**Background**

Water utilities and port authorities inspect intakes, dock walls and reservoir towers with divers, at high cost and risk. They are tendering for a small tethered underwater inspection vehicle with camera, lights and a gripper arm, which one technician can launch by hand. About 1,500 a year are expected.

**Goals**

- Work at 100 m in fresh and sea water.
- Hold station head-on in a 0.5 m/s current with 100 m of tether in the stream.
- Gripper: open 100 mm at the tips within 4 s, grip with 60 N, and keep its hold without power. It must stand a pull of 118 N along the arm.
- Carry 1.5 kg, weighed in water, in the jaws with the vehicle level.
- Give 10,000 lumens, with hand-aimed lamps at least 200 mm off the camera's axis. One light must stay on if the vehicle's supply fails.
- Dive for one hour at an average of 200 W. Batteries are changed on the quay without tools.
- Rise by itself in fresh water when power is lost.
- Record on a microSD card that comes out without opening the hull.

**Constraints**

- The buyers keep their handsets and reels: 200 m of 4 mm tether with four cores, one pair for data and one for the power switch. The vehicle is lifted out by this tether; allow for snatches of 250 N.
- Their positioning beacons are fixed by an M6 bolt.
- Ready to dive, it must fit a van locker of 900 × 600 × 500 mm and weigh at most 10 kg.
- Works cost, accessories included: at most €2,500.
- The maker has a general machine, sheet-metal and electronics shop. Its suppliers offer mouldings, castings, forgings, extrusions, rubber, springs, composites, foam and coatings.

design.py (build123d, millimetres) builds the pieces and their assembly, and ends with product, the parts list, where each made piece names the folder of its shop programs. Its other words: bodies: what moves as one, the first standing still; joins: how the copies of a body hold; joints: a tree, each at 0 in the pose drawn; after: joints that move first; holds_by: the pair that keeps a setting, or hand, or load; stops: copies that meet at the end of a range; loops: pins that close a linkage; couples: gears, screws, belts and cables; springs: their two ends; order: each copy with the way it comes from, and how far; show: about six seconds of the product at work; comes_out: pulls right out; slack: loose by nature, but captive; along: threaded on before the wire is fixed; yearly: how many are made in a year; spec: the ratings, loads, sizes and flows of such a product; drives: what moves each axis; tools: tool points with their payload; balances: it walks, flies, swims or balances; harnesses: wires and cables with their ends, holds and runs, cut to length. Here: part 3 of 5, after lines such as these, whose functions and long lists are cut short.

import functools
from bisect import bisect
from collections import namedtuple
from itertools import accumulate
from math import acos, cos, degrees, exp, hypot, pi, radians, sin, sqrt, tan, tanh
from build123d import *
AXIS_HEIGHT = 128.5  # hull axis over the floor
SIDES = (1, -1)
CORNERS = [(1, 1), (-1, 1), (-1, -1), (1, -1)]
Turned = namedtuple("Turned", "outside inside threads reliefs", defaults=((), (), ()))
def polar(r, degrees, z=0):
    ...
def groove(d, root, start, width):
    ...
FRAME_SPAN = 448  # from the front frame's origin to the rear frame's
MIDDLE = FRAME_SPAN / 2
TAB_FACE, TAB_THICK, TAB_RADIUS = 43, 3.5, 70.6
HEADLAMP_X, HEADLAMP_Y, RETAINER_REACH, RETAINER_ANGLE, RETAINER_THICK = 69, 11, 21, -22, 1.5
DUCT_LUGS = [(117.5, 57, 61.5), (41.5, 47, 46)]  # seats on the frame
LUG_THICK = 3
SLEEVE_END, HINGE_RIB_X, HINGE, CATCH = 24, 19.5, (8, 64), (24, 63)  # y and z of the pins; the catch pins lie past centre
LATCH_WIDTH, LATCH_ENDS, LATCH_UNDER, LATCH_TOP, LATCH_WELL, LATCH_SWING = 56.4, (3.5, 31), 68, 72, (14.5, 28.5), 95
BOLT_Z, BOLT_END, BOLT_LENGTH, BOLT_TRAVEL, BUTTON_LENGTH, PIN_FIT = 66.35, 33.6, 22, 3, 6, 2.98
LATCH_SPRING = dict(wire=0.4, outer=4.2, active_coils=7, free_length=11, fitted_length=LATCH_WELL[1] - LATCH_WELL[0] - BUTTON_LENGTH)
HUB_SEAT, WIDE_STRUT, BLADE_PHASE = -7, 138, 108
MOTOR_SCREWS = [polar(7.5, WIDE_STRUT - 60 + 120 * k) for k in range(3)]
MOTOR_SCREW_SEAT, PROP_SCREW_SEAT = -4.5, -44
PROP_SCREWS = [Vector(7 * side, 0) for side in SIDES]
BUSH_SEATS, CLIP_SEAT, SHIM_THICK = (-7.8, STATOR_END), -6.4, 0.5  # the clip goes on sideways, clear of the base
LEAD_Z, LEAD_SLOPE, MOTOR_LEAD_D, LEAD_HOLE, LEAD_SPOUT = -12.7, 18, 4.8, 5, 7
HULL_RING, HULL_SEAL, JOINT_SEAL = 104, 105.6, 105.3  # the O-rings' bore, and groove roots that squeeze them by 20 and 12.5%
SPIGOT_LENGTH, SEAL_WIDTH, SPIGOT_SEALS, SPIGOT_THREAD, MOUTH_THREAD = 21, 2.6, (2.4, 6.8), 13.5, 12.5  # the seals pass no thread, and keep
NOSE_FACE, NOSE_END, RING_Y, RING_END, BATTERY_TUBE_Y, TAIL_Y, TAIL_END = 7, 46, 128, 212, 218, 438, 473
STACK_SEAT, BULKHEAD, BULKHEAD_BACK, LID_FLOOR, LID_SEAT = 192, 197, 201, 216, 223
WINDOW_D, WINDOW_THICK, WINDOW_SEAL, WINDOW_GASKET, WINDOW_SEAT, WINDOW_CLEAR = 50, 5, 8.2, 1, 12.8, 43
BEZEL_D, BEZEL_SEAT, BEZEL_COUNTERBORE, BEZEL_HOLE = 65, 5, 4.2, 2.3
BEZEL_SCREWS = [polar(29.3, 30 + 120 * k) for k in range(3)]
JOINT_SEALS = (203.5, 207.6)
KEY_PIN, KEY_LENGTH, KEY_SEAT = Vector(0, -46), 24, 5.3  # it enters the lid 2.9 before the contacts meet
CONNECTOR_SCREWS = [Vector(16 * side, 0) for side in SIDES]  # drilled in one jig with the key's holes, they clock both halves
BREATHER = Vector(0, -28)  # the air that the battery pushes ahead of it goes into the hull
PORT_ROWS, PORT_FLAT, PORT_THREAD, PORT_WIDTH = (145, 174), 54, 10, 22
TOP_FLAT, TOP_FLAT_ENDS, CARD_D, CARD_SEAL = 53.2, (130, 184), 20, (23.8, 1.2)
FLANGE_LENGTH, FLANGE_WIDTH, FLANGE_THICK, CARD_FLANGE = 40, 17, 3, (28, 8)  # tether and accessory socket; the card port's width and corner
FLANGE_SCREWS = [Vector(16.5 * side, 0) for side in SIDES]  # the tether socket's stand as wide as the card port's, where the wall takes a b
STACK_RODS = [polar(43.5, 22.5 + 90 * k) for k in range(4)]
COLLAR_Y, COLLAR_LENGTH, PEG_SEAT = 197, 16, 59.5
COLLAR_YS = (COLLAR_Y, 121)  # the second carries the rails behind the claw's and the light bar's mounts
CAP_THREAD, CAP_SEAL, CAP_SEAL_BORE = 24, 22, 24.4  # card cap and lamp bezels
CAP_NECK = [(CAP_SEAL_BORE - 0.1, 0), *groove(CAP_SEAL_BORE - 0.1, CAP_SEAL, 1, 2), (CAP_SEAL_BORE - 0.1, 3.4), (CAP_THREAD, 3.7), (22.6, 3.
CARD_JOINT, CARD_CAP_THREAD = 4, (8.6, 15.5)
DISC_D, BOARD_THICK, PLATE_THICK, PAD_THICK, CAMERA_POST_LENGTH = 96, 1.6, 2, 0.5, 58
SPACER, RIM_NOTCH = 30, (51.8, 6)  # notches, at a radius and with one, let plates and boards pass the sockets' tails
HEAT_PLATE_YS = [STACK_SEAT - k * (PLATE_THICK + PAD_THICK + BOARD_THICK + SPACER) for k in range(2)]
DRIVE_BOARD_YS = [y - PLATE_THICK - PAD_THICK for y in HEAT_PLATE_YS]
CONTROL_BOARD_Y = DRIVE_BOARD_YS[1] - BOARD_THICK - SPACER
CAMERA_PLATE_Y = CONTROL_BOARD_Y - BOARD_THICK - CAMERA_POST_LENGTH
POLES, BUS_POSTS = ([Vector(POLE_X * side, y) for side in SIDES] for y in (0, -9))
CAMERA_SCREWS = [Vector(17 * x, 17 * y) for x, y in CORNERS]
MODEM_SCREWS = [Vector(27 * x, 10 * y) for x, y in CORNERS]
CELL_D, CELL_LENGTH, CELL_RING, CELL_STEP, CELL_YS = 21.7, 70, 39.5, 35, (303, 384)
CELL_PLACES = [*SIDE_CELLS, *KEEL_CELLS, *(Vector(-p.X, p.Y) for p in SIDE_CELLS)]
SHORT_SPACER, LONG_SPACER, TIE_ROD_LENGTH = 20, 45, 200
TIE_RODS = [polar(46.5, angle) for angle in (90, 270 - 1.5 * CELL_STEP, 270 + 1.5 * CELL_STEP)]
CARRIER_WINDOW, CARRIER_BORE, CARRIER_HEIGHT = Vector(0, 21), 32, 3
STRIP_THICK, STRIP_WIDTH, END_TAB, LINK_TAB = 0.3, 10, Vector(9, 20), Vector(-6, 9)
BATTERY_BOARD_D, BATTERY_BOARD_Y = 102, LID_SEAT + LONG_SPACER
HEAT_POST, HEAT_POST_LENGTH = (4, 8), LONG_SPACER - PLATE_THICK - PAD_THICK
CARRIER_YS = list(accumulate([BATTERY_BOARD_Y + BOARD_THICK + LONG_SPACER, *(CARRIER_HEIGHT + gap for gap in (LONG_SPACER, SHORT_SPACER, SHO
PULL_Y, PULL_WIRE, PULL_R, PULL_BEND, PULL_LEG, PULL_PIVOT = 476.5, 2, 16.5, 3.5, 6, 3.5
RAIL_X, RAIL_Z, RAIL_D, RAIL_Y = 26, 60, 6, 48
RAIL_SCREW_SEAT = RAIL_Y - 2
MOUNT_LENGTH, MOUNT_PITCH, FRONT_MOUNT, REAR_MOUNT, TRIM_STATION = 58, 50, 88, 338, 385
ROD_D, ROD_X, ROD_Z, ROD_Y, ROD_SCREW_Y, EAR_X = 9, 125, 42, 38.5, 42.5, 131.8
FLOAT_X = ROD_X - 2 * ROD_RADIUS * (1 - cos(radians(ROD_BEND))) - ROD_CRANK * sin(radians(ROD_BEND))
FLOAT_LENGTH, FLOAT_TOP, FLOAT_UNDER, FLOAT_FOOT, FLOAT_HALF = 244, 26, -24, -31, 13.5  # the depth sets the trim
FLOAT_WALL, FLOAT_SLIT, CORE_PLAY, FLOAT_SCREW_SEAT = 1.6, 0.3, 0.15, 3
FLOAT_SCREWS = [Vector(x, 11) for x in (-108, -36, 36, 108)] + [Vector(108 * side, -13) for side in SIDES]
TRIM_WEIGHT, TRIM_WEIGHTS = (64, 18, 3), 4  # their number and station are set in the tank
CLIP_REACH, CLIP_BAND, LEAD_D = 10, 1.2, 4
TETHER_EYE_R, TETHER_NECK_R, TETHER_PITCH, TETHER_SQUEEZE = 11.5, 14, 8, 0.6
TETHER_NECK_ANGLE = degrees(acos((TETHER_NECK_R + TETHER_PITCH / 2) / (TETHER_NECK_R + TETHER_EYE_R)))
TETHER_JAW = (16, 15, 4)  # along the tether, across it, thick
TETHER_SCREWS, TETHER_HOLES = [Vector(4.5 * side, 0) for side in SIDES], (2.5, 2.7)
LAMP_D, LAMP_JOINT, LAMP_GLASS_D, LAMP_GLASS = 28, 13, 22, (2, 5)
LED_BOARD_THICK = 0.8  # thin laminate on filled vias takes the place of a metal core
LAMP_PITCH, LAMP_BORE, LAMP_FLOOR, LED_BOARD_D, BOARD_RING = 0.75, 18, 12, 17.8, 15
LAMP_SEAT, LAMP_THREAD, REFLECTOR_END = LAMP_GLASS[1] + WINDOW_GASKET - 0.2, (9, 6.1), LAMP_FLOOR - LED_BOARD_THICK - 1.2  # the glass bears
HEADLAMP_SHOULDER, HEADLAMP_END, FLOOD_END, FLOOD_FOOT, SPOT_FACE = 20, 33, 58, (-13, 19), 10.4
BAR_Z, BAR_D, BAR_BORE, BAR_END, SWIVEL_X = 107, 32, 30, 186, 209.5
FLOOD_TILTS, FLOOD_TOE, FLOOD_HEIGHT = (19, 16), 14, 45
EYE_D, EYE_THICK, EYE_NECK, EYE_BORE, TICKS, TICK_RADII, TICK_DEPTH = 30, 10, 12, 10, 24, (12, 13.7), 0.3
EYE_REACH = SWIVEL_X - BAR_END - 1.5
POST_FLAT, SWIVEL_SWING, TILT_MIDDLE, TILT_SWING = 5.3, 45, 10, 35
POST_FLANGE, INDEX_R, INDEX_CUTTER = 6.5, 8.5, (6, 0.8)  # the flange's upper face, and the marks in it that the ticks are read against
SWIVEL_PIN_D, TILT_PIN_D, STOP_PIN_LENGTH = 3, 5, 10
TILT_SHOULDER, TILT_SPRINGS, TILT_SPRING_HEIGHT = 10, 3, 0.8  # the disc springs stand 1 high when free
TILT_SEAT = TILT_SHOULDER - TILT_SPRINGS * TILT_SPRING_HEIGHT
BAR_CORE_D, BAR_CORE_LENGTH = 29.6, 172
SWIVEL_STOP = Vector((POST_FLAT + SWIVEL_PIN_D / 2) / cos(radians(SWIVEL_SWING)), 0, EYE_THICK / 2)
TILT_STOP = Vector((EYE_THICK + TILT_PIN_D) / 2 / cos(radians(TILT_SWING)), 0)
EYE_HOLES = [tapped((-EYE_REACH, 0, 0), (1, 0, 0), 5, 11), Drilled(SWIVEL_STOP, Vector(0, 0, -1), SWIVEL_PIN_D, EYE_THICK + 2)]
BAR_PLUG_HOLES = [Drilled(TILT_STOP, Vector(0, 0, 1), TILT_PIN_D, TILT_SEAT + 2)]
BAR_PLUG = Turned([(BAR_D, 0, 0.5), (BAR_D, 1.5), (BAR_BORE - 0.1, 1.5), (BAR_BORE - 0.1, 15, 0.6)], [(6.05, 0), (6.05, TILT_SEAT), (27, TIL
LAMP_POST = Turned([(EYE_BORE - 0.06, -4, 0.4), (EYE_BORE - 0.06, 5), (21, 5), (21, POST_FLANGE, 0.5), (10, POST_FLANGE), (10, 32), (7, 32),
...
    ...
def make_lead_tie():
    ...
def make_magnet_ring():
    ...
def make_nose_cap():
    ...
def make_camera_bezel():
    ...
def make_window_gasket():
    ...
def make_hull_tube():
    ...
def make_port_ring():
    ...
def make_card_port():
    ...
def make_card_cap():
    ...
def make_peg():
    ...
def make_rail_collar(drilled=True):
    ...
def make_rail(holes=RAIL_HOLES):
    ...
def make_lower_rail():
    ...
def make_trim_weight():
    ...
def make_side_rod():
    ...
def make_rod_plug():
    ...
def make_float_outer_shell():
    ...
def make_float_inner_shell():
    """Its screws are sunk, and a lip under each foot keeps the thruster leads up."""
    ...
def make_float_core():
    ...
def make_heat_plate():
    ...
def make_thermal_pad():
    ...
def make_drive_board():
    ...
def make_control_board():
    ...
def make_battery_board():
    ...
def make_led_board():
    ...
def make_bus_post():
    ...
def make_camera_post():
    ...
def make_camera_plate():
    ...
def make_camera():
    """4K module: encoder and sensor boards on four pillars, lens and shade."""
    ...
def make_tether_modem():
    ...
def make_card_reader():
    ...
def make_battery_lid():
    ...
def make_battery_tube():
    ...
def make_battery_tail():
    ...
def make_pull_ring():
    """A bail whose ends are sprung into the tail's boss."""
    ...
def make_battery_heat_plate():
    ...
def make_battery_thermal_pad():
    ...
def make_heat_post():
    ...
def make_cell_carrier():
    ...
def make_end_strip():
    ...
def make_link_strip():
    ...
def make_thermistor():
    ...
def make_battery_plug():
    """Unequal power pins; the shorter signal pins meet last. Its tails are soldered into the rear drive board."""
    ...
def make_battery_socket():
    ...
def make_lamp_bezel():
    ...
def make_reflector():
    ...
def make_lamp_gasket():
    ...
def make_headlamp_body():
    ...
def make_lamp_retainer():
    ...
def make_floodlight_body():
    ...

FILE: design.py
def make_lamp_post():
    with BuildPart() as post:
        revolve(section(LAMP_POST))
        split(bisect_by=Plane.YZ.offset(POST_FLAT), keep=Keep.BOTTOM)  # the flat meets the stop pin
        with BuildSketch(Plane.YZ):  # a mark on each side, as the post serves both lamps
            for side in SIDES:
                height = POST_FLANGE - TICK_DEPTH + INDEX_CUTTER[0] / 2
                SlotCenterPoint((side * (INDEX_R + 3), height), (side * INDEX_R, height), INDEX_CUTTER[0])
        extrude(amount=INDEX_CUTTER[1] / 2, both=True, mode=Mode.SUBTRACT)
    return post.part


def make_lamp_knob():
    return turned(LAMP_KNOB)


def eye_outline():
    with BuildSketch() as outline:
        Circle(EYE_D / 2)
        Rectangle(EYE_REACH, EYE_NECK, align=(Align.MAX, Align.CENTER))
        fillet(outline.vertices().filter_by(lambda v: -EYE_D / 2 < v.X < 0), 3.5)
    return outline.sketch


def make_swivel_eye():
    with BuildPart() as eye:
        extrude(eye_outline(), EYE_THICK / 2, both=True)
        Hole(EYE_BORE / 2)
        with BuildSketch(Plane.XY.offset(EYE_THICK / 2)):
            with PolarLocations(sum(TICK_RADII) / 2, TICKS):
                SlotCenterToCenter(TICK_RADII[1] - TICK_RADII[0], 1)
        extrude(amount=-TICK_DEPTH, mode=Mode.SUBTRACT)
        drill(EYE_HOLES)
    return eye.part


def make_bar_plug():
    return turned(BAR_PLUG, BAR_PLUG_HOLES)


def make_bar_core():
    return turned(Turned([(BAR_CORE_D, 0), (BAR_CORE_D, BAR_CORE_LENGTH)]))


def hub_section():
    with BuildSketch() as profile:
        with Locations((0, BAR_Z)):
            Circle(BAR_D / 2 + 1.9)
        Polygon((HUB_FRONT, STAND_TOP), (MOUNT_LENGTH / 2, STAND_TOP), (MOUNT_LENGTH / 2, HUB_TOP), (HUB_FRONT, HUB_TOP), align=None)
        fillet(profile.vertices().filter_by(lambda v: v.Y < HUB_TOP + 1), 1)
        with Locations((0, BAR_Z)):
            Circle(BAR_D / 2 + 0.1, mode=Mode.SUBTRACT)
    return profile.sketch


def make_bar_hub():
    with BuildPart() as hub:
        extrude(Plane.YZ * hub_section(), HUB_HALF, both=True)
        drill(HUB_HOLES)
    return hub.part


def mount_section(legs):
    """The bridge over a pair of rails; with legs it carries the light bar."""
    half = [(2 * RAIL_X - MOUNT_HALF, MOUNT_UNDER), (2 * RAIL_X - MOUNT_HALF, MOUNT_FOOT), (MOUNT_HALF, MOUNT_FOOT), (MOUNT_HALF, MOUNT_TOP)]
    if legs:
        half += [(HUB_HALF, MOUNT_TOP), (HUB_HALF, STAND_TOP), (12, STAND_TOP), (12, STAND_TOP - 5), (19, STAND_TOP - 5), (19, MOUNT_TOP)]
    with BuildSketch() as profile:
        Polygon(*half, *[(-x, z) for x, z in half[::-1]], align=None)
        fillet(profile.vertices(), 0.8)
    return profile.sketch


def make_bar_stand():
    with BuildPart() as stand:
        extrude(Plane.XZ * mount_section(True), MOUNT_LENGTH / 2, both=True)
        drill(STAND_HOLES)
    return stand.part


def make_rail_saddle():
    with BuildPart() as saddle:
        extrude(Plane.XZ * mount_section(False), MOUNT_LENGTH / 2, both=True)
        drill(SADDLE_HOLES)
    return saddle.part


def make_beacon_post():
    return turned(BEACON_POST, BEACON_POST_HOLES)


def make_pipe_clamp():
    with BuildPart() as clamp:
        Cylinder(20, 18)
        Box(6, 64, 16)
        add([pin((-7, 26 * side, 0), (1, 0, 0), 9, 4) for side in SIDES] + [pin((0, 26 * side, 0), (1, 0, 0), 5, 12) for side in SIDES])
        with BuildSketch(Plane.YZ):
            RegularPolygon(6.5, 6, major_radius=False)
        extrude(amount=25)
        Hole(18.5)
        add(pin((19, 0, 0), (1, 0, 0), 6, 6), mode=Mode.SUBTRACT)
    return clamp.part


# ---------------------------------------------------------------- video light

def make_mast():
    """A strip bent to a leaning C; the origin is the outer corner of its heel."""
    up, aft = polar(1, 90 + MAST_LEAN), polar(1, MAST_LEAN)
    top = up * MAST_HEIGHT
    inner = [Vector(MAST_THICK * tan(radians(45 - MAST_LEAN / 2)), MAST_THICK), top + (aft - up) * MAST_THICK]
    with BuildPart() as mast:
        with BuildSketch(Plane.YZ):
            with BuildLine():
                outside = FilletPolyline((MAST_FOOT, 0), (0, 0), top, top + aft * MAST_ARM, radius=MAST_RADIUS + MAST_THICK)
                inside = FilletPolyline((MAST_FOOT, MAST_THICK), *inner, top + aft * MAST_ARM - up * MAST_THICK, radius=MAST_RADIUS)
                Line(outside @ 0, inside @ 0)
                Line(outside @ 1, inside @ 1)
            make_face()
        extrude(amount=MAST_WIDTH / 2, both=True)
        screw = top + aft * MAST_SCREW
        add([pin((0, MAST_BOLT_Y - MAST_HEEL, 0), (0, 0, 1), MAST_HOLES[0], 3), pin((0, screw.X, screw.Y), (0, -up.X, -up.Y), MAST_HOLES[1], 3)], mode=Mode.SUBTRACT)
    return mast.part


def make_lamp_float():
    with BuildPart() as block:
        with BuildSketch():
            with Locations((0, sum(BLOCK_ENDS) / 2)):
                RectangleRounded(BLOCK_WIDTH, BLOCK_ENDS[1] - BLOCK_ENDS[0], 5)
        extrude(amount=BLOCK_THICK + 2, taper=1.5)
        add(pin((0, -60, BLOCK_THICK - 90), (0, 1, 0), 180, 120).rotate(Axis((0, 0, BLOCK_THICK - 90), (0, 1, 0)), 120), mode=Mode.INTERSECT)  # crown
        fillet(block.faces().sort_by(Axis.Z)[-1].edges(), 3)
        with BuildSketch(Plane.XY.offset(-BLOCK_AXIS)):  # waist for the tie
            Polygon((BLOCK_WAIST, 3), (BLOCK_WAIST, -3), (BLOCK_WAIST + 14, -17), (BLOCK_WAIST + 14, 15), align=None)
        revolve(axis=Axis((0, 0, -BLOCK_AXIS), (0, 1, 0)), mode=Mode.SUBTRACT)
    return block.part


def make_float_pad():
    with BuildPart() as pad:
        with BuildSketch():
            RectangleRounded(*BLOCK_PAD[:2], 3)
        extrude(amount=BLOCK_PAD[2])
    return pad.part


def cable_tie(arc_end, corners, head):
    """A tie over the floats' waists from arc_end to its mirror image, and back round the corners."""
    with BuildPart() as tie:
        with BuildSketch():
            with BuildLine():
                ThreePointArc(polar(BLOCK_WAIST, arc_end), (0, BLOCK_WAIST), polar(BLOCK_WAIST, 180 - arc_end))
                Polyline(polar(BLOCK_WAIST, arc_end), *corners, *[(-x, y) for x, y in corners[::-1]], polar(BLOCK_WAIST, 180 - arc_end))
            loop = make_face()
            offset(amount=TIE_THICK)
            with Locations(head):
                Rectangle(6, 7)
            add(loop, mode=Mode.SUBTRACT)
        extrude(amount=TIE_WIDTH / 2, both=True)
    return tie.part


def make_video_light():
    fins = [p for z in (30, 36, 42, 48) for p in groove(54, 49, z, 3)]
    with BuildPart() as light:
        revolve(section(Turned([(VIDEO_HEAD_D, 0, 1), (VIDEO_HEAD_D, 17, 2), (54, 17), *fins, (54, 57), (VIDEO_BODY_D, 61), (VIDEO_BODY_D, 142, 3)], [(56, 0), (52, 4), (52, 13), (0, 13)])))
        with Locations((0, 22, 30)):
            Box(34, 12, 22)  # switch block
        add([pin(polar(24, 90 + 27 * side, 29), polar(1, 90 + 27 * side), *size) for side in SIDES for size in ((13.5, 7.5), (11, 11.5))])  # buttons in their collars
        add(pin((0, 28, 23), (0, 1, 0), 4.5, 1, 3.5))  # small button
        with BuildSketch(Plane.XZ.offset(-28)):  # window of the charge indicator
            with Locations((0, 33.5)):
                RectangleRounded(7, 10, 1.5)
        extrude(amount=0.6, mode=Mode.SUBTRACT)
        add(pin(VIDEO_BALL, (0, 1, 0), 11, 44))
        with Locations(VIDEO_BALL):
            Sphere(12.5)  # 25 mm dive-light ball
        with Locations((0, 1 - VIDEO_BODY_D / 2, VIDEO_OVERHANG + MAST_ARM / 2 + 2)):
            Box(MAST_WIDTH - 4, 2, MAST_ARM - 4)  # foot
        add(pin((0, -VIDEO_BODY_D / 2, VIDEO_OVERHANG + MAST_SCREW), (0, 1, 0), 5, 8), mode=Mode.SUBTRACT)
        add([pin(polar(28.5, 45 * k + 22.5), (0, 0, 1), 3, 1.5) for k in range(8)], mode=Mode.SUBTRACT)
    return light.part


def make_video_reflector():
    with BuildPart() as reflector:
        revolve(section(Turned([(52, 8), (52, 13)], [(45, 8), (38, 11.5), (0, 11.5)])))
        add([pin((16 * x, 0, 11.5), (0, 0, -1), 3.8, 1.3) for x in SIDES])  # screw heads
        add([pin((16 * x, 0, 11.2), (0, 0, -1), 1.7, 1) for x in SIDES], mode=Mode.SUBTRACT)
    return reflector.part


def make_video_emitters():
    with BuildPart() as emitters:
        with Locations((0, 0, 10.5)):
            with GridLocations(5.8, 5.8, 4, 4):
                Cone(1.4, 2.3, 2)
            with GridLocations(4.4, 27, 5, 2):
                Cone(0.8, 1.3, 2)
    return emitters.part


# ---------------------------------------------------------------- claw

def make_claw_rear_tube():
    return turned(CLAW_REAR_TUBE, CLAW_REAR_TUBE_HOLES)


def make_claw_front_tube():
    return turned(CLAW_FRONT_TUBE, CLAW_FRONT_TUBE_HOLES)


def make_claw_coupling():
    return turned(CLAW_COUPLING, CLAW_COUPLING_HOLES)


def make_claw_tail():
    with BuildPart() as tail:
        revolve(section(CLAW_TAIL))
        with Locations((0, *TONGUE[:2])):
            Box(CLAW_D, CLAW_D, CLAW_D, align=(Align.CENTER, Align.MIN, Align.MIN), mode=Mode.SUBTRACT)  # seat of the board
        drill(CLAW_TAIL_HOLES)
    return tail.part


def claw_board_holes():
    return [Vector(p.X, p.Z - TONGUE[1] - 1) for p in CLAW_BOARD_SCREWS]


def make_claw_board():
    with BuildPart() as board:
        with BuildSketch():
            Rectangle(*CLAW_BOARD_SIZE, align=(Align.CENTER, Align.MIN))
            with Locations(*claw_board_holes()):
                Circle(1.1, mode=Mode.SUBTRACT)
        extrude(amount=BOARD_THICK)
    return board.part


def make_claw_head():
    floor = (Align.CENTER, Align.CENTER, Align.MIN)
    with BuildPart() as head:
        revolve(section(CLAW_HEAD))
        with Locations(*[(0, side * (FORK_HALF + 10), FORK_FLOOR) for side in SIDES]):
            Box(50, 20, 30, align=floor, mode=Mode.SUBTRACT)
        with Locations((0, 0, FORK_FLOOR)):
            Box(CLEVIS_WAY, 50, 30, align=floor, mode=Mode.SUBTRACT)
        with Locations((0, 0, JAW_SLOT_FLOOR)):
            Box(50, FORK_GAP, 30, align=floor, mode=Mode.SUBTRACT)
        drill(CLAW_HEAD_HOLES)
    return head.part


def make_clevis():
    with BuildPart() as clevis:
        with BuildSketch(Plane.XY.offset(CLEVIS_BACK)):
            Rectangle(CLEVIS_WIDTH, 2 * FORK_HALF)
        extrude(amount=CLEVIS_END - CLEVIS_BACK)
        with BuildSketch(Plane.XY.offset(CLEVIS_FLOOR)):
            Rectangle(CLEVIS_WIDTH, FORK_GAP)
        extrude(amount=CLEVIS_END - CLEVIS_FLOOR, mode=Mode.SUBTRACT)
        drill(CLEVIS_HOLES)
    return clevis.part


def make_drive_housing():
    with BuildPart() as housing:
        revolve(section(DRIVE_HOUSING))
        with BuildSketch(Plane.XZ):  # the slots keep the nut from turning
            with Locations((0, GUIDE_PIN + CLAW_STROKE / 2)):
                SlotCenterToCenter(*GUIDE_SLOT, rotation=90)
        extrude(amount=CLAW_D, both=True, mode=Mode.SUBTRACT)
        drill(DRIVE_HOUSING_HOLES)
    return housing.part

def make_lead_screw():
    return turned(LEAD_SCREW, LEAD_SCREW_HOLES)


def make_lead_nut():
    return turned(LEAD_NUT, LEAD_NUT_HOLES)


def make_push_rod():
    return turned(PUSH_ROD, PUSH_ROD_HOLES)


def jaw_outline():
    """A jaw as it is cut from plate; the origin lies on the claw's axis, level with the pivots."""
    teeth = [(0.3 + 1.8 * sin(pi * k / 28) + 1.3 * (k % 2), 76 - 2 * k) for k in range(29)]
    with BuildSketch() as jaw:
        with BuildLine():
            Spline((21.5, 0), (23.3, 20), (23.3, 40), (21, 59), (16.5, 77), (11, 91), (6.5, 99))
            Polyline((6.5, 99), (8, 101), (8, JAW_LENGTH - 1), (7, JAW_LENGTH), (0.05, JAW_LENGTH), (0.05, 80), *teeth, (0.3, 5.5), (-JAW_SLOT[1], 5.5))
            ThreePointArc((-JAW_SLOT[1], 5.5), (-JAW_SLOT[1] - 5.5, 0), (-JAW_SLOT[1], -5.5))
            Line((-JAW_SLOT[1], -5.5), (PIVOT_X, -5.5))
            RadiusArc((PIVOT_X, -5.5), (21.5, 0), -5.5)
        make_face()
        with BuildSketch(mode=Mode.SUBTRACT) as window:
            with BuildLine():
                ThreePointArc((19, 14), (18, 52), (7.5, 88))
                Line((7.5, 88), (3.8, 88))
                ThreePointArc((3.8, 88), (7, 50), (4.8, 14))
                Line((4.8, 14), (19, 14))
            make_face()
            fillet(window.vertices(), 1.6)
    return jaw.sketch


def tip_cuts(forked):
    return [0] if forked else [side * TIP_LAYER for side in SIDES]


def make_jaw(forked=False):
    with BuildPart() as jaw:
        extrude(jaw_outline(), JAW_THICK / 2, both=True)
        with BuildSketch(Plane.XY.offset(JAW_THICK / 2)):
            with Locations(JAW_LAP[:2]):
                RectangleRounded(30, 30, 1.5, align=Align.MAX)
        extrude(amount=-JAW_LAP[2], mode=Mode.SUBTRACT)
        with BuildSketch():
            with Locations((-JAW_SLOT[1] / 2, 0)):
                SlotCenterToCenter(JAW_SLOT[1], JAW_SLOT[0])
            with Locations((PIVOT_X, 0)):
                Circle(JAW_BORE / 2)
        extrude(amount=JAW_THICK, both=True, mode=Mode.SUBTRACT)
        with Locations(*[(0, JAW_LENGTH, z) for z in tip_cuts(forked)]):
            Box(2 * PIVOT_X, 2 * JAW_TIP, TIP_LAYER, mode=Mode.SUBTRACT)
    return jaw.part


def make_forked_jaw():
    return make_jaw(forked=True)


def clamp_section():
    with BuildSketch() as profile:
        Circle(CLAW_D / 2 + 3.5)
        Polygon((-15, 10), (15, 10), (15, CLAMP_FLAT), (-15, CLAMP_FLAT), align=None)
        Polygon((15, -7), (31, -7), (31, 7), (15, 7), align=None)
        fillet(profile.vertices(), 1)
        Circle(CLAW_D / 2, mode=Mode.SUBTRACT)
    return profile.sketch


def make_claw_clamp():
    with BuildPart() as clamp:
        extrude(clamp_section(), CLAMP_LENGTH / 2, both=True)
        Box(35, CLAMP_SLIT, CLAMP_LENGTH, align=(Align.MIN, Align.CENTER, Align.CENTER), mode=Mode.SUBTRACT)
        drill(CLAW_CLAMP_HOLES)
    return clamp.part


def make_claw_saddle(drilled=True):
    with BuildPart() as saddle:
        with BuildSketch() as outline:
            Rectangle(WEDGE_LENGTH, MOUNT_LENGTH)
            with GridLocations(0, MOUNT_LENGTH - TOE_LENGTH, 1, 2):
                Rectangle(2 * TOE_END, TOE_LENGTH)
            fillet(outline.vertices(), 2)
        extrude(amount=SADDLE_THICK)
        drill(CLAW_SADDLE_HOLES * drilled)
    return saddle.part


def make_rail_clamp():
    """Its toe lies round the rail and its heel on the saddle; the screw draws between them."""
    with BuildPart() as clamp:
        with BuildSketch(Plane.XZ):
            Polygon((TOE_TIP, TOE_BACK), (TOE_END, TOE_BACK), (TOE_END, MOUNT_FOOT), (TOE_HEEL, MOUNT_FOOT), (TOE_HEEL, MOUNT_FOOT - TOE_GAP), (TOE_TIP, MOUNT_FOOT - TOE_GAP), align=None)
            with Locations((RAIL_X, MOUNT_FOOT)):
                SlotOverall(2 * RAIL_D, TOE_SEAT, rotation=90, mode=Mode.SUBTRACT)
        extrude(amount=TOE_LENGTH / 2, both=True)
        drill(RAIL_CLAMP_HOLES)
    return clamp.part


def wedge_section():
    half, rise = CLAMP_LENGTH / 2, CLAMP_LENGTH / 2 * tan(radians(CLAW_TILT))
    with BuildSketch() as profile:
        Polygon((-half, 0), (-half, rise - WEDGE_THICK), (half, -rise - WEDGE_THICK), (half, 0), align=None)
    return profile.sketch


def make_claw_wedge():
    with BuildPart() as wedge:
        extrude(Plane.YZ * wedge_section(), WEDGE_LENGTH / 2, both=True)
        drill(WEDGE_HOLES)
    return wedge.part


# ---------------------------------------------------------------- standard parts

def make_ring(bore, outside, start, end):
    return turned(Turned([(outside, start), (outside, end)], [(bore, start), (bore, end)]))


def make_o_ring(bore, cord):
    """Drawn round; its groove squeezes it by 12 to 20%"""
    with BuildPart() as ring:
        Torus((bore + cord) / 2, cord / 2)
    return ring.part


def socketed(outside, key):
    """A screw with a hexagon socket in its top."""
    with BuildPart() as screw:
        revolve(section(Turned(outside)))
        with BuildSketch(Plane.XY.offset(outside[-1][1])):
            RegularPolygon(key / 2, 6, major_radius=False)
        extrude(amount=-0.55 * key, mode=Mode.SUBTRACT)
    return screw.part


def make_cap_screw(d, length):
    head, key = {2: (3.8, 1.5), 2.5: (4.5, 2), 3: (5.5, 2.5), 4: (7, 3)}[d]
    return socketed([(d, -length, 0.12 * d), (d, 0), (head, 0), (head, d, 0.08 * d)], key)


def make_button_screw(d, length):
    return socketed([(d, -length, 0.12 * d), (d, 0), (1.9 * d, 0), (1.9 * d, 0.08 * d), (0.85 * d, 0.55 * d, 0, d)], {3: 2, 4: 2.5, 5: 3}[d])


def make_countersunk_screw(d, length):
    return socketed([(d, -length, 0.1 * d), (d, -0.62 * d), (2.24 * d, 0)], 0.6 * d)


def make_shoulder_screw(d, length, thread, thread_length, head, height):
    return socketed([(thread, -length - thread_length, 0.3), (thread, -length), (d - 0.02, -length), (d - 0.02, 0), (head, 0), (head, height, 0.4)], d / 2)


def make_tapping_screw(length):
    with BuildPart() as screw:
        revolve(section(Turned([(0.6, -length), (2.9, 2.3 - length), (2.9, 0), (5.5, 0), (5.5, 1.4), (3.6, 2.4)])))
        with Locations((0, 0, 2.4)), PolarLocations(0, 2, 0, 180):
            Box(3, 0.7, 2.4, mode=Mode.SUBTRACT)
    return screw.part


def make_nut(d, flats, height):
    with BuildPart() as nut:
        with BuildSketch():
            RegularPolygon(flats / 2, 6, major_radius=False)
            Circle(d / 2, mode=Mode.SUBTRACT)
        extrude(amount=height)
    return nut.part


def make_lock_nut():
    with BuildPart() as nut:
        add([make_nut(3, 5.5, 2.4), turned(Turned([(5.2, 2.4), (5.2, 4, 0.4)], [(3, 2.4), (3, 4)]))])
    return nut.part


def make_disc_spring():
    with BuildPart() as disc:
        with BuildSketch(Plane.XZ):
            Polygon((6.25, 0), (6.25, 0.7), (3.1, TILT_SPRING_HEIGHT), (3.1, TILT_SPRING_HEIGHT - 0.7), align=None)
        revolve()
    return disc.part


def port_fitting(top):
    """M10 x 1 stud that ends flush with the cabin's wall, a flange with a recess for its O-ring, a hexagon, and what stands on it."""
    with BuildPart() as fitting:
        revolve(section(Turned([(PORT_THREAD, SOCKET_CUPS, 0.4), (PORT_THREAD, 1.2), (13.6, 1.2), (13.6, 0), (15.6, 0), (15.6, 2), *top])))
        with BuildSketch(Plane.XY.offset(2)):
            RegularPolygon(6.5, 6, major_radius=False)
        extrude(amount=2.5)
    return fitting.part


def make_wet_socket():
    return port_fitting([(PORT_THREAD, 2), (PORT_THREAD, 12, 0.5)])


def make_flange_socket(flange=(FLANGE_LENGTH, FLANGE_WIDTH), screws=FLANGE_SCREWS):
    with BuildPart() as socket:
        with BuildSketch():
            SlotOverall(*flange)
            with Locations(*screws):
                Circle(1.35, mode=Mode.SUBTRACT)
        extrude(amount=FLANGE_THICK)
        add(pin((0, 0, 0), (0, 0, 1), 13.6, 1.2), mode=Mode.SUBTRACT)  # recess for the O-ring
        revolve(section(Turned([(PORT_THREAD - 0.1, FLANGE_CUPS, 0.4), (PORT_THREAD - 0.1, 2), (15, 2), (15, 4.5), (PORT_THREAD, 4.5), (PORT_THREAD, 12, 0.5)])))
    return socket.part


def tether_jaw(hole):
    """The screws close the gap between two jaws, which squeezes both legs of the eye by 15%."""
    length, width, thick = TETHER_JAW
    with BuildPart() as jaw:
        Box(length, width, thick, align=(Align.CENTER, Align.CENTER, Align.MAX))
        with BuildSketch(Plane.YZ):
            with Locations(*[(side * TETHER_PITCH / 2, TETHER_SQUEEZE / 2) for side in SIDES]):
                Circle(LEAD_D / 2)
        extrude(amount=length, both=True, mode=Mode.SUBTRACT)
        with Locations(*TETHER_SCREWS):
            Hole(hole / 2)
    return jaw.part


def make_tether_clamp():
    return tether_jaw(TETHER_HOLES[0])


def make_tether_clamp_cap():
    return tether_jaw(TETHER_HOLES[1])


def make_depth_sensor():
    return port_fitting([(9, 2), (9, 9, 1)])


def wet_plug(outside):
    return turned(Turned([(14, 4.5, 0.5), *outside], [(PORT_THREAD, 4.5), (PORT_THREAD, 12.5), (0, 12.5)]))


def make_wet_plug():
    return wet_plug([*groove(14, 12.6, 10.5, 1.2), (14, 20, 1), (12, 20), (11, 28), (10, 28), (7, PLUG_END)])


def make_tether_plug():
    """A coupling nut with a hexagon, a ribbed sleeve, and a two-screw grip on the tether."""
    with BuildPart() as plug:
        add(wet_plug([(16, 5.5), (16, 16, 0.6), (12, 16), (12, 34), (17, 34, 1), (17, 62, 1), (7, 62), (7, TETHER_PLUG_END)]))
        with BuildSketch(Plane.XY.offset(16)):
            RegularPolygon(6.5, 6, major_radius=False)
        extrude(amount=13)
        with Locations((0, 0, 48)), PolarLocations(8.7, 30):
            Box(0.9, 0.9, 28, rotation=(0, 0, 45), mode=Mode.SUBTRACT)
        with Locations((0, 0, TETHER_PLUG_END - 2.5)):
            Box(12.5, 5.5, 4)
            with GridLocations(9, 0, 2, 1):
                Cylinder(0.8, 10, rotation=(90, 0, 0))
                with Locations((0, 3.5)):
                    Cylinder(1.5, 1.6, rotation=(90, 0, 0))
    return plug.part


def make_angled_plug():
    with BuildPart() as plug:
        add(wet_plug([(14, 16, 0.5), (12, 16), (12, 29, 2)]))
        add(pin((0, 0, ANGLED_PLUG_EXIT[2]), (1, 0, 0), 10, ANGLED_PLUG_EXIT[0], 7))
    return plug.part


def make_p_clip():
    middle = (0, MOTOR_LEAD_D / 2 + CLIP_BAND)
    with BuildPart() as clip:
        with BuildSketch(Plane.XZ):
            Rectangle(CLIP_REACH + 5, 2 * CLIP_BAND, align=Align.MIN)
            with Locations(middle):
                Circle(middle[1] - 0.01)
                Circle(MOTOR_LEAD_D / 2, mode=Mode.SUBTRACT)
        extrude(amount=5, both=True)
        add(pin((CLIP_REACH, 0, 0), (0, 0, 1), 3.3, 3), mode=Mode.SUBTRACT)
    return clip.part


def make_clip(bore, outside, gap, thickness):
    with BuildPart() as clip:
        with BuildSketch():
            Circle(outside / 2)
            Circle(bore / 2, mode=Mode.SUBTRACT)
            Rectangle(outside, gap, align=(Align.MIN, Align.CENTER), mode=Mode.SUBTRACT)
        extrude(amount=thickness)
    return clip.part


def make_round(d, start, end, edge=0.3):
    return turned(Turned([(d, start, edge), (d, end, edge)]))


def make_gear_motor():
    with BuildPart() as motor:
        revolve(section(Turned([(21, -GEAR_MOTOR_LENGTH, 0.8), (21, -59), (24.4, -59, 0.8), (24.4, -28), (25, -28), (25, 0, 0.4), (THRUST_D, 0), (THRUST_D, 1.5, 0.3)], [(0, -5), (4.1, -5), (4.1, 1.5)])))
        add([pin(p, (0, 0, -1), 2.5, 5) for p in GEARBOX_SCREWS], mode=Mode.SUBTRACT)
    return motor.part


def make_gear_motor_shaft():
    with BuildPart() as shaft:
        add(make_round(4, -4.9, 10))
        with Locations((2.5, 0, 7)):
            Box(2, 4, 8, mode=Mode.SUBTRACT)
    return shaft.part


# ---------------------------------------------------------------- places

LIFT = Pos(0, 0, AXIS_HEIGHT)
FLIP = Rot(180, 0, 0)
HULL = place((0, 0, 0), (0, 1, 0), (-1, 0, 0))
FRAMES = [Location(), Location((0, FRAME_SPAN, 0), (0, 0, 180))]
LATCH_PINS, CATCH_PINS = ([FRAMES[1] * place((x * face, *p), (-x, 0, 0)) for x in SIDES] for face, p in ((LATCH_WIDTH / 2, HINGE), (LATCH_WIDTH / 2 + 6, CATCH)))
HOOD_HINGE = FRAMES[1] * place((0, HINGE[0], -HINGE[1]), (1, 0, 0))
BOLT = FRAMES[1] * place((0, 0, BOLT_Z), (0, 1, 0))
TETHER_EYE = Pos(0, FRAME_SPAN - TAB_FACE - 1.5, 74.5) * Rot(0, 0, 40)  # on the hook's stem; the clamp lies toward -x
EYE_CLAMP = TETHER_EYE * Pos(-(TETHER_NECK_R + TETHER_EYE_R) * sin(radians(TETHER_NECK_ANGLE)) - TETHER_JAW[0] / 2, 0)
THRUSTERS = [thruster_place(x, z, front) for front in SIDES for x, z in CORNERS]
HANDS = [x * z * front for front in SIDES for x, z in CORNERS]
MOTORS = [t * Rot(0, 0, (hand - 1) * WIDE_STRUT) for t, hand in zip(THRUSTERS, HANDS)]
ROTORS = [t * Rot(0, 0, hand * BLADE_PHASE) for t, hand in zip(THRUSTERS, HANDS)]
RODS = [Pos(x * ROD_X, MIDDLE, z * ROD_Z) * Rot(0, 0, 90 - 90 * x) for x, z in CORNERS]
FLOAT_OUTSIDES = [place((x * FLOAT_X, MIDDLE, z * ROD_Z), (x, 0, 0), (0, x * z, 0)) for x, z in CORNERS]
FLOAT_INSIDES = [f * Rot(0, 180, 0) for f in FLOAT_OUTSIDES]
CLIPPED = [FLOAT_SCREWS[1 if x * z > 0 else 2] for x, z in CORNERS]
CLIPS = [f * Pos(p.X, p.Y - CLIP_REACH, FLOAT_HALF) * Rot(0, 0, 90) for f, p in zip(FLOAT_INSIDES, CLIPPED)]
HEADLAMPS = [Pos(x * HEADLAMP_X, HEADLAMP_Y, 0) * HULL for x in SIDES]
RETAINERS = [place((x * HEADLAMP_X, HEADLAMP_Y + HEADLAMP_SHOULDER, 0), (0, 1, 0), (x, 0, tan(radians(RETAINER_ANGLE)))) for x in SIDES]
BAR_HALVES = [place((0, FRONT_MOUNT, BAR_Z), (x, 0, 0)) for x in SIDES]
BAR_ENDS = [place((x * (SWIVEL_X - EYE_REACH), FRONT_MOUNT, BAR_Z), (-x, 0, 0), Vector(0, 0, -1).rotate(Axis.X, TILT_MIDDLE)) for x in SIDES]
SWIVELS = [Pos(x * SWIVEL_X, FRONT_MOUNT, BAR_Z) * Rot(tilt, 0, 0) for x, tilt in zip(SIDES, FLOOD_TILTS)]
EYES = [s * Rot(0, 0, 90 - 90 * x) for s, x in zip(SWIVELS, SIDES)]
FLOODS = [s * Rot(0, 0, -x * FLOOD_TOE) * Pos(0, -FLOOD_FOOT[1], FLOOD_HEIGHT) * HULL for s, x in zip(SWIVELS, SIDES)]
LAMPS = HEADLAMPS + FLOODS
LED_BOARDS = [lamp * Pos(0, 0, LAMP_FLOOR) * Rot(0, 180, 0) for lamp in LAMPS]
MOUNTS = [Pos(0, FRONT_MOUNT, 0), Pos(0, FRONT_MOUNT, 0) * Rot(0, 180, 0), Pos(0, REAR_MOUNT, 0)]  # light bar, claw, beacon
RAIL_CLAMPS = [MOUNTS[1] * Pos(0, p.Y) * Rot(0, 0, 180 * (p.X < 0)) for p in TOE_SCREWS]
KEEL = place((0, TRIM_STATION, -MOUNT_FOOT), (0, 0, -1), (1, 0, 0))
LEANING = Pos(0, MAST_HEEL, HUB_TOP) * Rot(MAST_LEAN, 0, 0)
VIDEO = LEANING * Pos(0, -VIDEO_OVERHANG, MAST_HEIGHT + VIDEO_BODY_D / 2) * HULL
BLOCKS = [*(VIDEO * Rot(0, 0, a) * Pos(0, BLOCK_AXIS, VIDEO_TIE) * HULL for a in (90, -90, 0)), LEANING * place((0, MAST_THICK + BLOCK_PAD[2], MAST_TIE), (0, 1, 0), (1, 0, 0))]
CLAW = Pos(CLAW_DATUM) * Rot(90 - CLAW_TILT, 0, 0)
CLAW_JOINTS = [(CLAW_HEAD_JOINT, -1), (CLAW_MID_JOINT, 1), (CLAW_MID_JOINT, -1), (CLAW_TAIL_JOINT, 1)]
JAWS = [CLAW * place((0, 0, PIVOT_LINE), (0, -x, 0), (x, 0, 0)) for x in SIDES]
CLAW_BOARD = CLAW * Pos(0, TONGUE[0], TONGUE[1] + 1) * HULL
THRUST_BEARINGS = [CLAW * Pos(0, 0, THRUST_SEATS[0]) * FLIP, CLAW * Pos(0, 0, THRUST_SEATS[1])]
STRIPS = [HULL * Pos(0, 0, y + (CELL_LENGTH + STRIP_THICK) * back - STRIP_THICK * (bank == back)) * Rot(0, 180 * (bank != back), 0) for bank, y in enumerate(CELL_YS) for back in (0, 1)]
THERMISTORS = [HULL * Pos(CELL_PLACES[cell] + (0, 0, y)) for cell, y in ((2, CELL_YS[0] + 45), (8, CELL_YS[1] + 55))]
# thrusters 1 to 8, headlamps, floodlights
PORTS = [*((45 + 90 * k, row) for row in (0, 1) for k in range(4)), (0, 0), (180, 0), (0, 1), (180, 1)]


def port(angle, row, flat=PORT_FLAT):
    out = polar(1, angle)
    return place((flat * out.X, PORT_ROWS[row], flat * out.Y), (out.X, 0, out.Y), (-out.Y, 0, out.X))


def forward(y):
    return place((0, y, 0), (0, -1, 0), (1, 0, 0))


SOCKETS = [*(port(*p) for p in PORTS), *(h * Pos(0, 0, HEADLAMP_END) for h in HEADLAMPS), *(f * Pos(0, 0, FLOOD_END) for f in FLOODS)]
CLAW_SOCKETS = [port(270, 1, TOP_FLAT), CLAW * Pos(CLAW_SOCKET + (0, 0, CLAW_END)) * FLIP]  # on the hull, on the claw
CARD, TETHER, SENSOR = port(90, 0, TOP_FLAT), port(90, 1, TOP_FLAT), port(270, 0)


def at(frames, points=(Vector(),), z=0, turn=Location()):
    """Places at points of each frame, so far along its z."""
    return [f * Pos(Vector(p) + (0, 0, z)) * turn for f in (frames if isinstance(frames, list) else [frames]) for p in points]


def copies(piece, places):
    return [LIFT * p * piece for p in (places if isinstance(places, list) else [places])]


def handed(places, hand):
    return [p for p, h in zip(places, HANDS) if h == hand]


if __name__ == "__main__":
    assembly = Compound(children=[
        *copies(make_port_ring(), HULL),  # Port ring
        *copies(make_hull_tube(), HULL),  # Hull tube
        *copies(make_nose_cap(), HULL),  # Nose cap
        *copies(make_o_ring(HULL_SEAL, 2), [HULL * Pos(0, 0, y + way * (z + SEAL_WIDTH / 2)) for y, way in ((RING_Y, -1), (NOSE_END, 1), (BATTERY_TUBE_Y, 1), (TAIL_Y, -1)) for z in SPIGOT_SEALS]),  # Hull O-ring
        *copies(make_round(WINDOW_D, 0, WINDOW_THICK), at(HULL, z=NOSE_FACE)),  # Camera window
        *copies(make_o_ring(WINDOW_D, 2), at(HULL, z=WINDOW_SEAL + SEAL_WIDTH / 2)),  # Window O-ring
        *copies(make_window_gasket(), at(HULL, z=NOSE_FACE + WINDOW_THICK - 0.1)),  # Window gasket
        *copies(make_camera_bezel(), HULL),  # Camera bezel
        *copies(make_cap_screw(2, 6), at(HULL, BEZEL_SCREWS, BEZEL_SEAT, FLIP)),  # Bezel screw
        *copies(make_wet_socket(), SOCKETS),  # Socket
        *copies(make_o_ring(PORT_THREAD, 1.5), [*at([*SOCKETS, *CLAW_SOCKETS, SENSOR, TETHER], z=0.6), HULL * Pos(0, 0, TAIL_END - 0.6)]),  # Port O-ring
        *copies(make_wet_plug(), SOCKETS),  # Plug
        *copies(make_flange_socket(), TETHER),  # Tether socket
        *copies(make_tether_plug(), TETHER),  # Tether plug
        *copies(make_tether_clamp(), at(EYE_CLAMP, z=-TETHER_SQUEEZE / 2)),  # Tether clamp
        *copies(make_tether_clamp_cap(), at(EYE_CLAMP, z=TETHER_SQUEEZE / 2, turn=FLIP)),  # Tether clamp cap
        *copies(make_cap_screw(2.5, 8), at(EYE_CLAMP, TETHER_SCREWS, TETHER_JAW[2] + TETHER_SQUEEZE / 2)),  # Tether clamp screw
        *copies(make_flange_socket(), CLAW_SOCKETS[0]),  # Accessory socket
        *copies(make_flange_socket(CLAW_FLANGE, CLAW_FLANGE_SCREWS), CLAW_SOCKETS[1]),  # Claw socket
        *copies(make_angled_plug(), CLAW_SOCKETS),  # Angled plug
        *copies(make_depth_sensor(), SENSOR),  # Depth sensor
        *copies(make_card_port(), CARD),  # Card port
        *copies(make_o_ring(CARD_D, 1.5), at(CARD, z=-CARD_SEAL[1] / 2)),  # Card port O-ring
        *copies(make_cap_screw(2.5, 6), [*at([CARD, TETHER, CLAW_SOCKETS[0]], FLANGE_SCREWS, FLANGE_THICK), *at(CLAW_SOCKETS[1], CLAW_FLANGE_SCREWS, FLANGE_THICK)]),  # Flange screw
        *copies(make_card_reader(), CARD),  # Card reader
        *copies(make_card_cap(), CARD),  # Card cap
        *copies(make_o_ring(CAP_SEAL, 1.5), [*at(LAMPS, z=LAMP_JOINT - CAP_NECK[1][1] - 1), *at(CARD, z=CARD_JOINT + CAP_NECK[1][1] + 1)]),  # Cap O-ring
        *copies(make_battery_plug(), forward(BULKHEAD)),  # Battery plug
        *copies(make_cap_screw(3, 8), [p for y in (BULKHEAD_BACK, LID_FLOOR) for p in at(HULL, CONNECTOR_SCREWS, y)]),  # Connector screw
        *copies(make_round(10, 0, 0.3, 0), at(HULL, [BREATHER], BULKHEAD_BACK)),  # Breather patch
        *copies(make_round(4, 0, KEY_LENGTH), at(HULL, [KEY_PIN], BULKHEAD_BACK - KEY_SEAT)),  # Key pin

        *copies(make_round(3, -85, 0), at(forward(STACK_SEAT - 80), STACK_RODS)),  # Stack rod
        *copies(make_heat_plate(), [forward(y) for y in HEAT_PLATE_YS]),  # Heat plate
        *copies(make_thermal_pad(), [forward(y - PLATE_THICK) for y in HEAT_PLATE_YS]),  # Thermal pad
        *copies(make_drive_board(), [forward(y) for y in DRIVE_BOARD_YS]),  # Drive board
        *copies(make_ring(3.2, 6, 0, SPACER), at([forward(y) for y in DRIVE_BOARD_YS], STACK_RODS, BOARD_THICK)),  # Spacer
        *copies(make_bus_post(), at(forward(DRIVE_BOARD_YS[0]), BUS_POSTS, BOARD_THICK)),  # Bus post
        *copies(make_button_screw(3, 8), [*at(forward(DRIVE_BOARD_YS[0]), BUS_POSTS, 0, FLIP), *at(forward(DRIVE_BOARD_YS[1]), BUS_POSTS, BOARD_THICK)]),  # Bus screw
        *copies(make_control_board(), forward(CONTROL_BOARD_Y)),  # Control board
        *copies(make_camera_post(), at(forward(CONTROL_BOARD_Y), STACK_RODS, BOARD_THICK)),  # Camera post
        *copies(make_camera_plate(), forward(CAMERA_PLATE_Y)),  # Camera plate
        *copies(make_cap_screw(3, 8), at(forward(CAMERA_PLATE_Y), STACK_RODS, PLATE_THICK)),  # Plate screw
        *copies(make_camera(), forward(CAMERA_PLATE_Y - PLATE_THICK)),  # Camera
        *copies(make_tether_modem(), at(HULL, z=CAMERA_PLATE_Y)),  # Tether modem
        *copies(make_cap_screw(2, 6), [*at(forward(CAMERA_PLATE_Y), CAMERA_SCREWS, 0, FLIP), *at(forward(CAMERA_PLATE_Y), MODEM_SCREWS, PLATE_THICK)]),  # Module screw

        *copies(make_battery_lid(), HULL),  # Battery lid
        *copies(make_o_ring(JOINT_SEAL, 2), [HULL * Pos(0, 0, y + SEAL_WIDTH / 2) for y in JOINT_SEALS]),  # Battery O-ring
        *copies(make_battery_socket(), forward(RING_END)),  # Battery socket
        *copies(make_round(3, -TIE_ROD_LENGTH, 0), at(HULL, TIE_RODS, LID_SEAT - 5 + TIE_ROD_LENGTH)),  # Tie rod
        *copies(make_ring(3.2, 6, 0, SHORT_SPACER), [p for y in CARRIER_YS[2:] for p in at(HULL, TIE_RODS, y - SHORT_SPACER)]),  # Short spacer
        *copies(make_battery_board(), at(HULL, z=BATTERY_BOARD_Y)),  # Battery board
        *copies(make_cell_carrier(), [HULL * Pos(0, 0, y) for y in CARRIER_YS]),  # Cell carrier
        *copies(make_ring(3.2, 6, 0, LONG_SPACER), [*at(HULL, TIE_RODS[:1], LID_SEAT), *(p for y in CARRIER_YS[:2] for p in at(HULL, TIE_RODS, y - LONG_SPACER))]),  # Long spacer
        *copies(make_heat_post(), at(HULL, TIE_RODS[1:], LID_SEAT)),  # Heat post
        *copies(make_battery_heat_plate(), at(HULL, z=LID_SEAT + HEAT_POST_LENGTH)),  # Battery heat plate
        *copies(make_battery_thermal_pad(), at(HULL, z=BATTERY_BOARD_Y - PAD_THICK)),  # Battery thermal pad
        *copies(make_lock_nut(), at(HULL, TIE_RODS, CARRIER_YS[3] + CARRIER_HEIGHT)),  # Tie rod nut
        *copies(make_round(CELL_D, 0, CELL_LENGTH, 0.6), [p for y in CELL_YS for p in at(HULL, CELL_PLACES, y)]),  # Cell
        *copies(make_end_strip(), STRIPS),  # End strip
        *copies(make_link_strip(), STRIPS),  # Link strip
        *copies(make_thermistor(), THERMISTORS),  # Thermistor
        *copies(make_battery_tube(), HULL),  # Battery tube
        *copies(make_battery_tail(), HULL),  # Battery tail
        *copies(socketed([(PORT_THREAD, -6, 0.5), (PORT_THREAD, 0), (16, 0), (16, 6.5, 1)], 5), at(HULL, z=TAIL_END)),  # Relief valve
        *copies(make_pull_ring(), at(HULL, z=PULL_Y)),  # Pull ring

        *copies(make_front_frame(), FRAMES[0]),  # Front frame
        *copies(make_rear_frame(), FRAMES[1]),  # Rear frame
        *copies(make_battery_latch(), FRAMES[1]),  # Battery latch
        *copies(make_round(3, 0, 16), LATCH_PINS),  # Latch pin
        *copies(make_round(3, 0, 12), CATCH_PINS),  # Catch pin
        *copies(make_latch_button(), at(FRAMES[1], [(0, LATCH_WELL[1] - BUTTON_LENGTH / 2)], BOLT_Z)),  # Latch button
        *copies(make_round(3, 0, BOLT_LENGTH), at(BOLT, z=BOLT_END - BOLT_LENGTH)),  # Latch bolt
        *copies(make_ring(LATCH_SPRING["outer"] - 2 * LATCH_SPRING["wire"], LATCH_SPRING["outer"], 0, LATCH_SPRING["fitted_length"]), at(BOLT, z=LATCH_WELL[0])),  # Latch spring
        *copies(make_battery_hood(), HULL),  # Battery hood
        *copies(make_round(3, 0, 55), at(HOOD_HINGE, z=-27.5)),  # Hood pin
        *copies(make_rail_collar(), [HULL * Pos(0, 0, y) for y in COLLAR_YS]),  # Rail collar
        *copies(make_peg(), [place((x * PEG_SEAT, COLLAR_Y, 0), (x, 0, 0)) for x in SIDES]),  # Peg
        *copies(make_rail(), [Pos(x * RAIL_X, 0, RAIL_Z) * HULL for x in SIDES]),  # Rail
        *copies(make_lower_rail(), [Pos(x * RAIL_X, 0, -RAIL_Z) * HULL for x in SIDES]),  # Lower rail
        *copies(make_button_screw(3, 8), [place((x * RAIL_X, y, z * (RAIL_Z + 5.5)), (0, 0, z)) for y in COLLAR_YS for x, z in CORNERS if z > 0 or y == COLLAR_Y]),  # Collar screw
        *copies(make_cap_screw(2.5, 8), [f * place((x * RAIL_X, RAIL_SCREW_SEAT, z * RAIL_Z), (0, -1, 0)) for f in FRAMES for x, z in CORNERS]),  # Rail screw
        *copies(make_trim_weight(), [KEEL * Pos(0, 0, k * TRIM_WEIGHT[2]) for k in range(TRIM_WEIGHTS)]),  # Trim weight
        *copies(make_button_screw(3, 16), at(KEEL, [(x * RAIL_X, 0) for x in SIDES], TRIM_WEIGHTS * TRIM_WEIGHT[2])),  # Trim screw
        *copies(make_side_rod(), RODS),  # Side rod

        *copies(make_rod_plug(), [rod * place((0, end * (ROD_Y - MIDDLE), 0), (0, end, 0), (1, 0, 0)) for rod in RODS for end in SIDES]),  # Rod plug
        *copies(make_button_screw(3, 10), [place((x * EAR_X, y, z * ROD_Z), (x, 0, 0)) for x in SIDES for z in SIDES for y in (ROD_SCREW_Y, FRAME_SPAN - ROD_SCREW_Y)]),  # Rod screw
        *copies(make_float_outer_shell(), FLOAT_OUTSIDES),  # Float outer shell
        *copies(make_float_inner_shell(), FLOAT_INSIDES),  # Float inner shell
        *copies(make_float_core(), at(FLOAT_OUTSIDES + FLOAT_INSIDES, z=CORE_PLAY)),  # Float core
        *copies(make_tapping_screw(13), [f * Pos(p.X, p.Y, FLOAT_SCREW_SEAT) for f, clipped in zip(FLOAT_INSIDES, CLIPPED) for p in FLOAT_SCREWS if p != clipped]),  # Float screw
        *copies(make_p_clip(), CLIPS),  # Cable clip
        *copies(make_tapping_screw(25), at(CLIPS, [(CLIP_REACH, 0)], 2 * CLIP_BAND)),  # Clip screw

        *copies(make_duct_a(), handed(THRUSTERS, 1)),  # Duct A
        *copies(make_duct_b(), handed(THRUSTERS, -1)),  # Duct B
        *copies(make_tapping_screw(9.5), [place((x * a, MIDDLE + front * (y + LUG_THICK - MIDDLE), z * c), (0, front, 0)) for front in SIDES for x, z in CORNERS for a, y, c in DUCT_LUGS]),  # Duct screw
        *copies(make_motor_base(), MOTORS),  # Motor base
        *copies(make_cap_screw(2, 6), at(MOTORS, MOTOR_SCREWS, MOTOR_SCREW_SEAT)),  # Motor screw
        *copies(turned(Turned([(5.5, -3.25, 0.3), (5.5, 0), (9.5, 0), (9.5, 0.75)], [(4, -3.25), (4, 0.75)])), [m * Pos(0, 0, z) * Rot(180 * k, 0, 0) for m in MOTORS for k, z in enumerate(BUSH_SEATS)]),  # Motor bush
        *copies(make_stator(), MOTORS),  # Stator
        *copies(make_lead_tie(), [m * lead_tie_place() for m in MOTORS]),  # Lead tie
        *copies(make_magnet_ring(), ROTORS),  # Magnet ring
        *copies(make_rotor_bell(), ROTORS),  # Rotor bell
        *copies(make_motor_shaft(), ROTORS),  # Motor shaft
        *copies(make_ring(4, 8, -SHIM_THICK, 0), at(ROTORS, z=CLIP_SEAT)),  # Thrust shim
        *copies(make_clip(3.2, 7, 2.7, 0.6), at(ROTORS, z=CLIP_SEAT)),  # Shaft clip
        *copies(make_propeller_a(), handed(ROTORS, 1)),  # Propeller A
        *copies(make_propeller_b(), handed(ROTORS, -1)),  # Propeller B
        *copies(make_cap_screw(2.5, 8), at(ROTORS, PROP_SCREWS, PROP_SCREW_SEAT, FLIP)),  # Propeller screw

        *copies(make_headlamp_body(), HEADLAMPS),  # Headlamp body
        *copies(make_lamp_retainer(), RETAINERS),  # Lamp retainer
        *copies(make_tapping_screw(9.5), at(RETAINERS, [(RETAINER_REACH, 0)], RETAINER_THICK)),  # Retainer screw
        *copies(make_floodlight_body(), FLOODS),  # Floodlight body
        *copies(make_led_board(), LED_BOARDS),  # LED board
        *copies(make_o_ring(BOARD_RING, 1.5), at(LAMPS, z=(REFLECTOR_END + LAMP_FLOOR - LED_BOARD_THICK) / 2)),  # Board O-ring
        *copies(make_reflector(), LAMPS),  # Reflector
        *copies(make_lamp_bezel(), LAMPS),  # Lamp bezel
        *copies(make_round(LAMP_GLASS_D, *LAMP_GLASS), LAMPS),  # Lamp glass
        *copies(make_o_ring(LAMP_GLASS_D, 1.5), at(LAMPS, z=sum(LAMP_GLASS) / 2)),  # Glass O-ring
        *copies(make_lamp_gasket(), at(LAMPS, z=LAMP_GLASS[1] - 0.1)),  # Lamp gasket

        *copies(make_bar_stand(), MOUNTS[0]),  # Bar stand
        *copies(make_rail_saddle(), MOUNTS[2]),  # Rail saddle
        *copies(make_claw_saddle(), at(MOUNTS[1], z=MOUNT_FOOT)),  # Claw saddle
        *copies(make_rail_clamp(), RAIL_CLAMPS),  # Rail clamp
        *copies(make_cap_screw(3, 14), [*at(MOUNTS[0], MOUNT_SCREWS, MOUNT_TOP), *at(MOUNTS[1], TOE_SCREWS, SADDLE_TOP), *at(MOUNTS[2], MOUNT_SCREWS, MOUNT_TOP)]),  # Mount screw
        *copies(make_cap_screw(4, 20), at(MOUNTS[1], SADDLE_SCREWS, MOUNT_FOOT, FLIP)),  # Wedge screw
        *copies(make_bar_hub(), MOUNTS[0]),  # Bar hub
        *copies(make_cap_screw(3, 14), at(MOUNTS[0], HUB_SCREWS, HUB_TOP)),  # Hub screw
        *copies(make_ring(BAR_BORE, BAR_D, 0, BAR_END), BAR_HALVES),  # Bar tube
        *copies(make_bar_core(), BAR_HALVES),  # Bar core
        *copies(make_bar_plug(), BAR_ENDS),  # Bar plug
        *copies(make_disc_spring(), [end * Pos(0, 0, TILT_SEAT + (k + k % 2) * TILT_SPRING_HEIGHT) * Rot(180 * (k % 2), 0, 0) for end in BAR_ENDS for k in range(TILT_SPRINGS)]),  # Disc spring
        *copies(make_shoulder_screw(6, TILT_SHOULDER, 5, 9.5, 10, 4.5), at(BAR_ENDS, z=TILT_SHOULDER)),  # Tilt screw
        *copies(make_swivel_eye(), EYES),  # Swivel eye
        *copies(make_clip(3, TILT_PIN_D, 0.4, STOP_PIN_LENGTH), at(BAR_ENDS, [TILT_STOP], TILT_SEAT - STOP_PIN_LENGTH)),  # Tilt pin
        *copies(make_clip(1.8, SWIVEL_PIN_D, 0.3, STOP_PIN_LENGTH), at(EYES, [SWIVEL_STOP], 1.5 - STOP_PIN_LENGTH)),  # Swivel pin
        *copies(make_lamp_post(), [eye * Rot(0, 0, -x * FLOOD_TOE) for eye, x in zip(EYES, SIDES)]),  # Lamp post
        *copies(make_ring(8.4, 16, 0, 0.5), at(SWIVELS, z=-EYE_THICK / 2 - 0.5)),  # Swivel washer
        *copies(make_lamp_knob(), SWIVELS),  # Lamp knob

        *copies(make_mast(), Pos(0, MAST_HEEL, HUB_TOP)),  # Mast
        *copies(make_cap_screw(4, 20), Pos(0, MAST_BOLT_Y, HUB_TOP + MAST_THICK)),  # Mast bolt
        *copies(make_button_screw(5, 10), at(LEANING, [(0, MAST_SCREW)], MAST_HEIGHT - MAST_THICK, FLIP)),  # Video light screw
        *copies(make_video_light(), VIDEO),  # Video light
        *copies(make_video_reflector(), VIDEO),  # Video reflector
        *copies(make_video_emitters(), VIDEO),  # Video emitters
        *copies(make_round(50, 5, 8), VIDEO),  # Video glass
        *copies(make_ring(50, 52, 5, 8), VIDEO),  # Video glass ring
        *copies(make_lamp_float(), BLOCKS),  # Lamp float
        *copies(make_float_pad(), at(BLOCKS, [(0, sum(BLOCK_ENDS) / 2)], -BLOCK_PAD[2])),  # Float pad
        *copies(cable_tie(-35, [(MAST_WIDTH / 2, -VIDEO_BODY_D / 2 - MAST_THICK)], (20, -29)), at(VIDEO, z=VIDEO_TIE)),  # Lamp tie
        *copies(cable_tie(55, [(BLOCK_WIDTH / 2, BLOCK_AXIS - 0.2), (MAST_WIDTH / 2, VIDEO_BODY_D / 2 - MAST_THICK)], (27, 28)), BLOCKS[3] * Pos(0, 0, -BLOCK_AXIS) * Rot(90, 0, 0)),  # Mast tie
        *copies(make_beacon_post(), MOUNTS[2]),  # Beacon post
        *copies(make_cap_screw(4, 12), at(MOUNTS[2], SADDLE_SCREWS, MOUNT_UNDER, FLIP)),  # Post screw
        *copies(make_pipe_clamp(), at(MOUNTS[2], z=BEACON_CLAMP_Z)),  # Pipe clamp
        *copies(turned(Turned([(41, -11, 0.5), *groove(41, 37, -9, 18), (41, 11, 0.5)], [(27.6, -11), (27.6, 11)])), at(MOUNTS[2], z=BEACON_CLAMP_Z)),  # Clamp lining
        *copies(make_round(6, -40, 0, 0.7), place((59.5, REAR_MOUNT, BEACON_CLAMP_Z), (1, 0, 0))),  # Clamp stud
        *copies(make_nut(6, 10, 5.2), [place((x, REAR_MOUNT, BEACON_CLAMP_Z), (1, 0, 0)) for x in (25, 49)]),  # Stud nut

        *copies(make_claw_wedge(), Pos(0, FRONT_MOUNT, -SADDLE_TOP)),  # Claw wedge
        *copies(make_claw_clamp(), at(CLAW, z=CLAMP_STATION)),  # Claw clamp
        *copies(make_cap_screw(4, 14), at(CLAW, PINCH_SCREWS, CLAMP_STATION, Rot(90, 0, 0))),  # Pinch screw
        *copies(make_claw_rear_tube(), CLAW),  # Claw rear tube
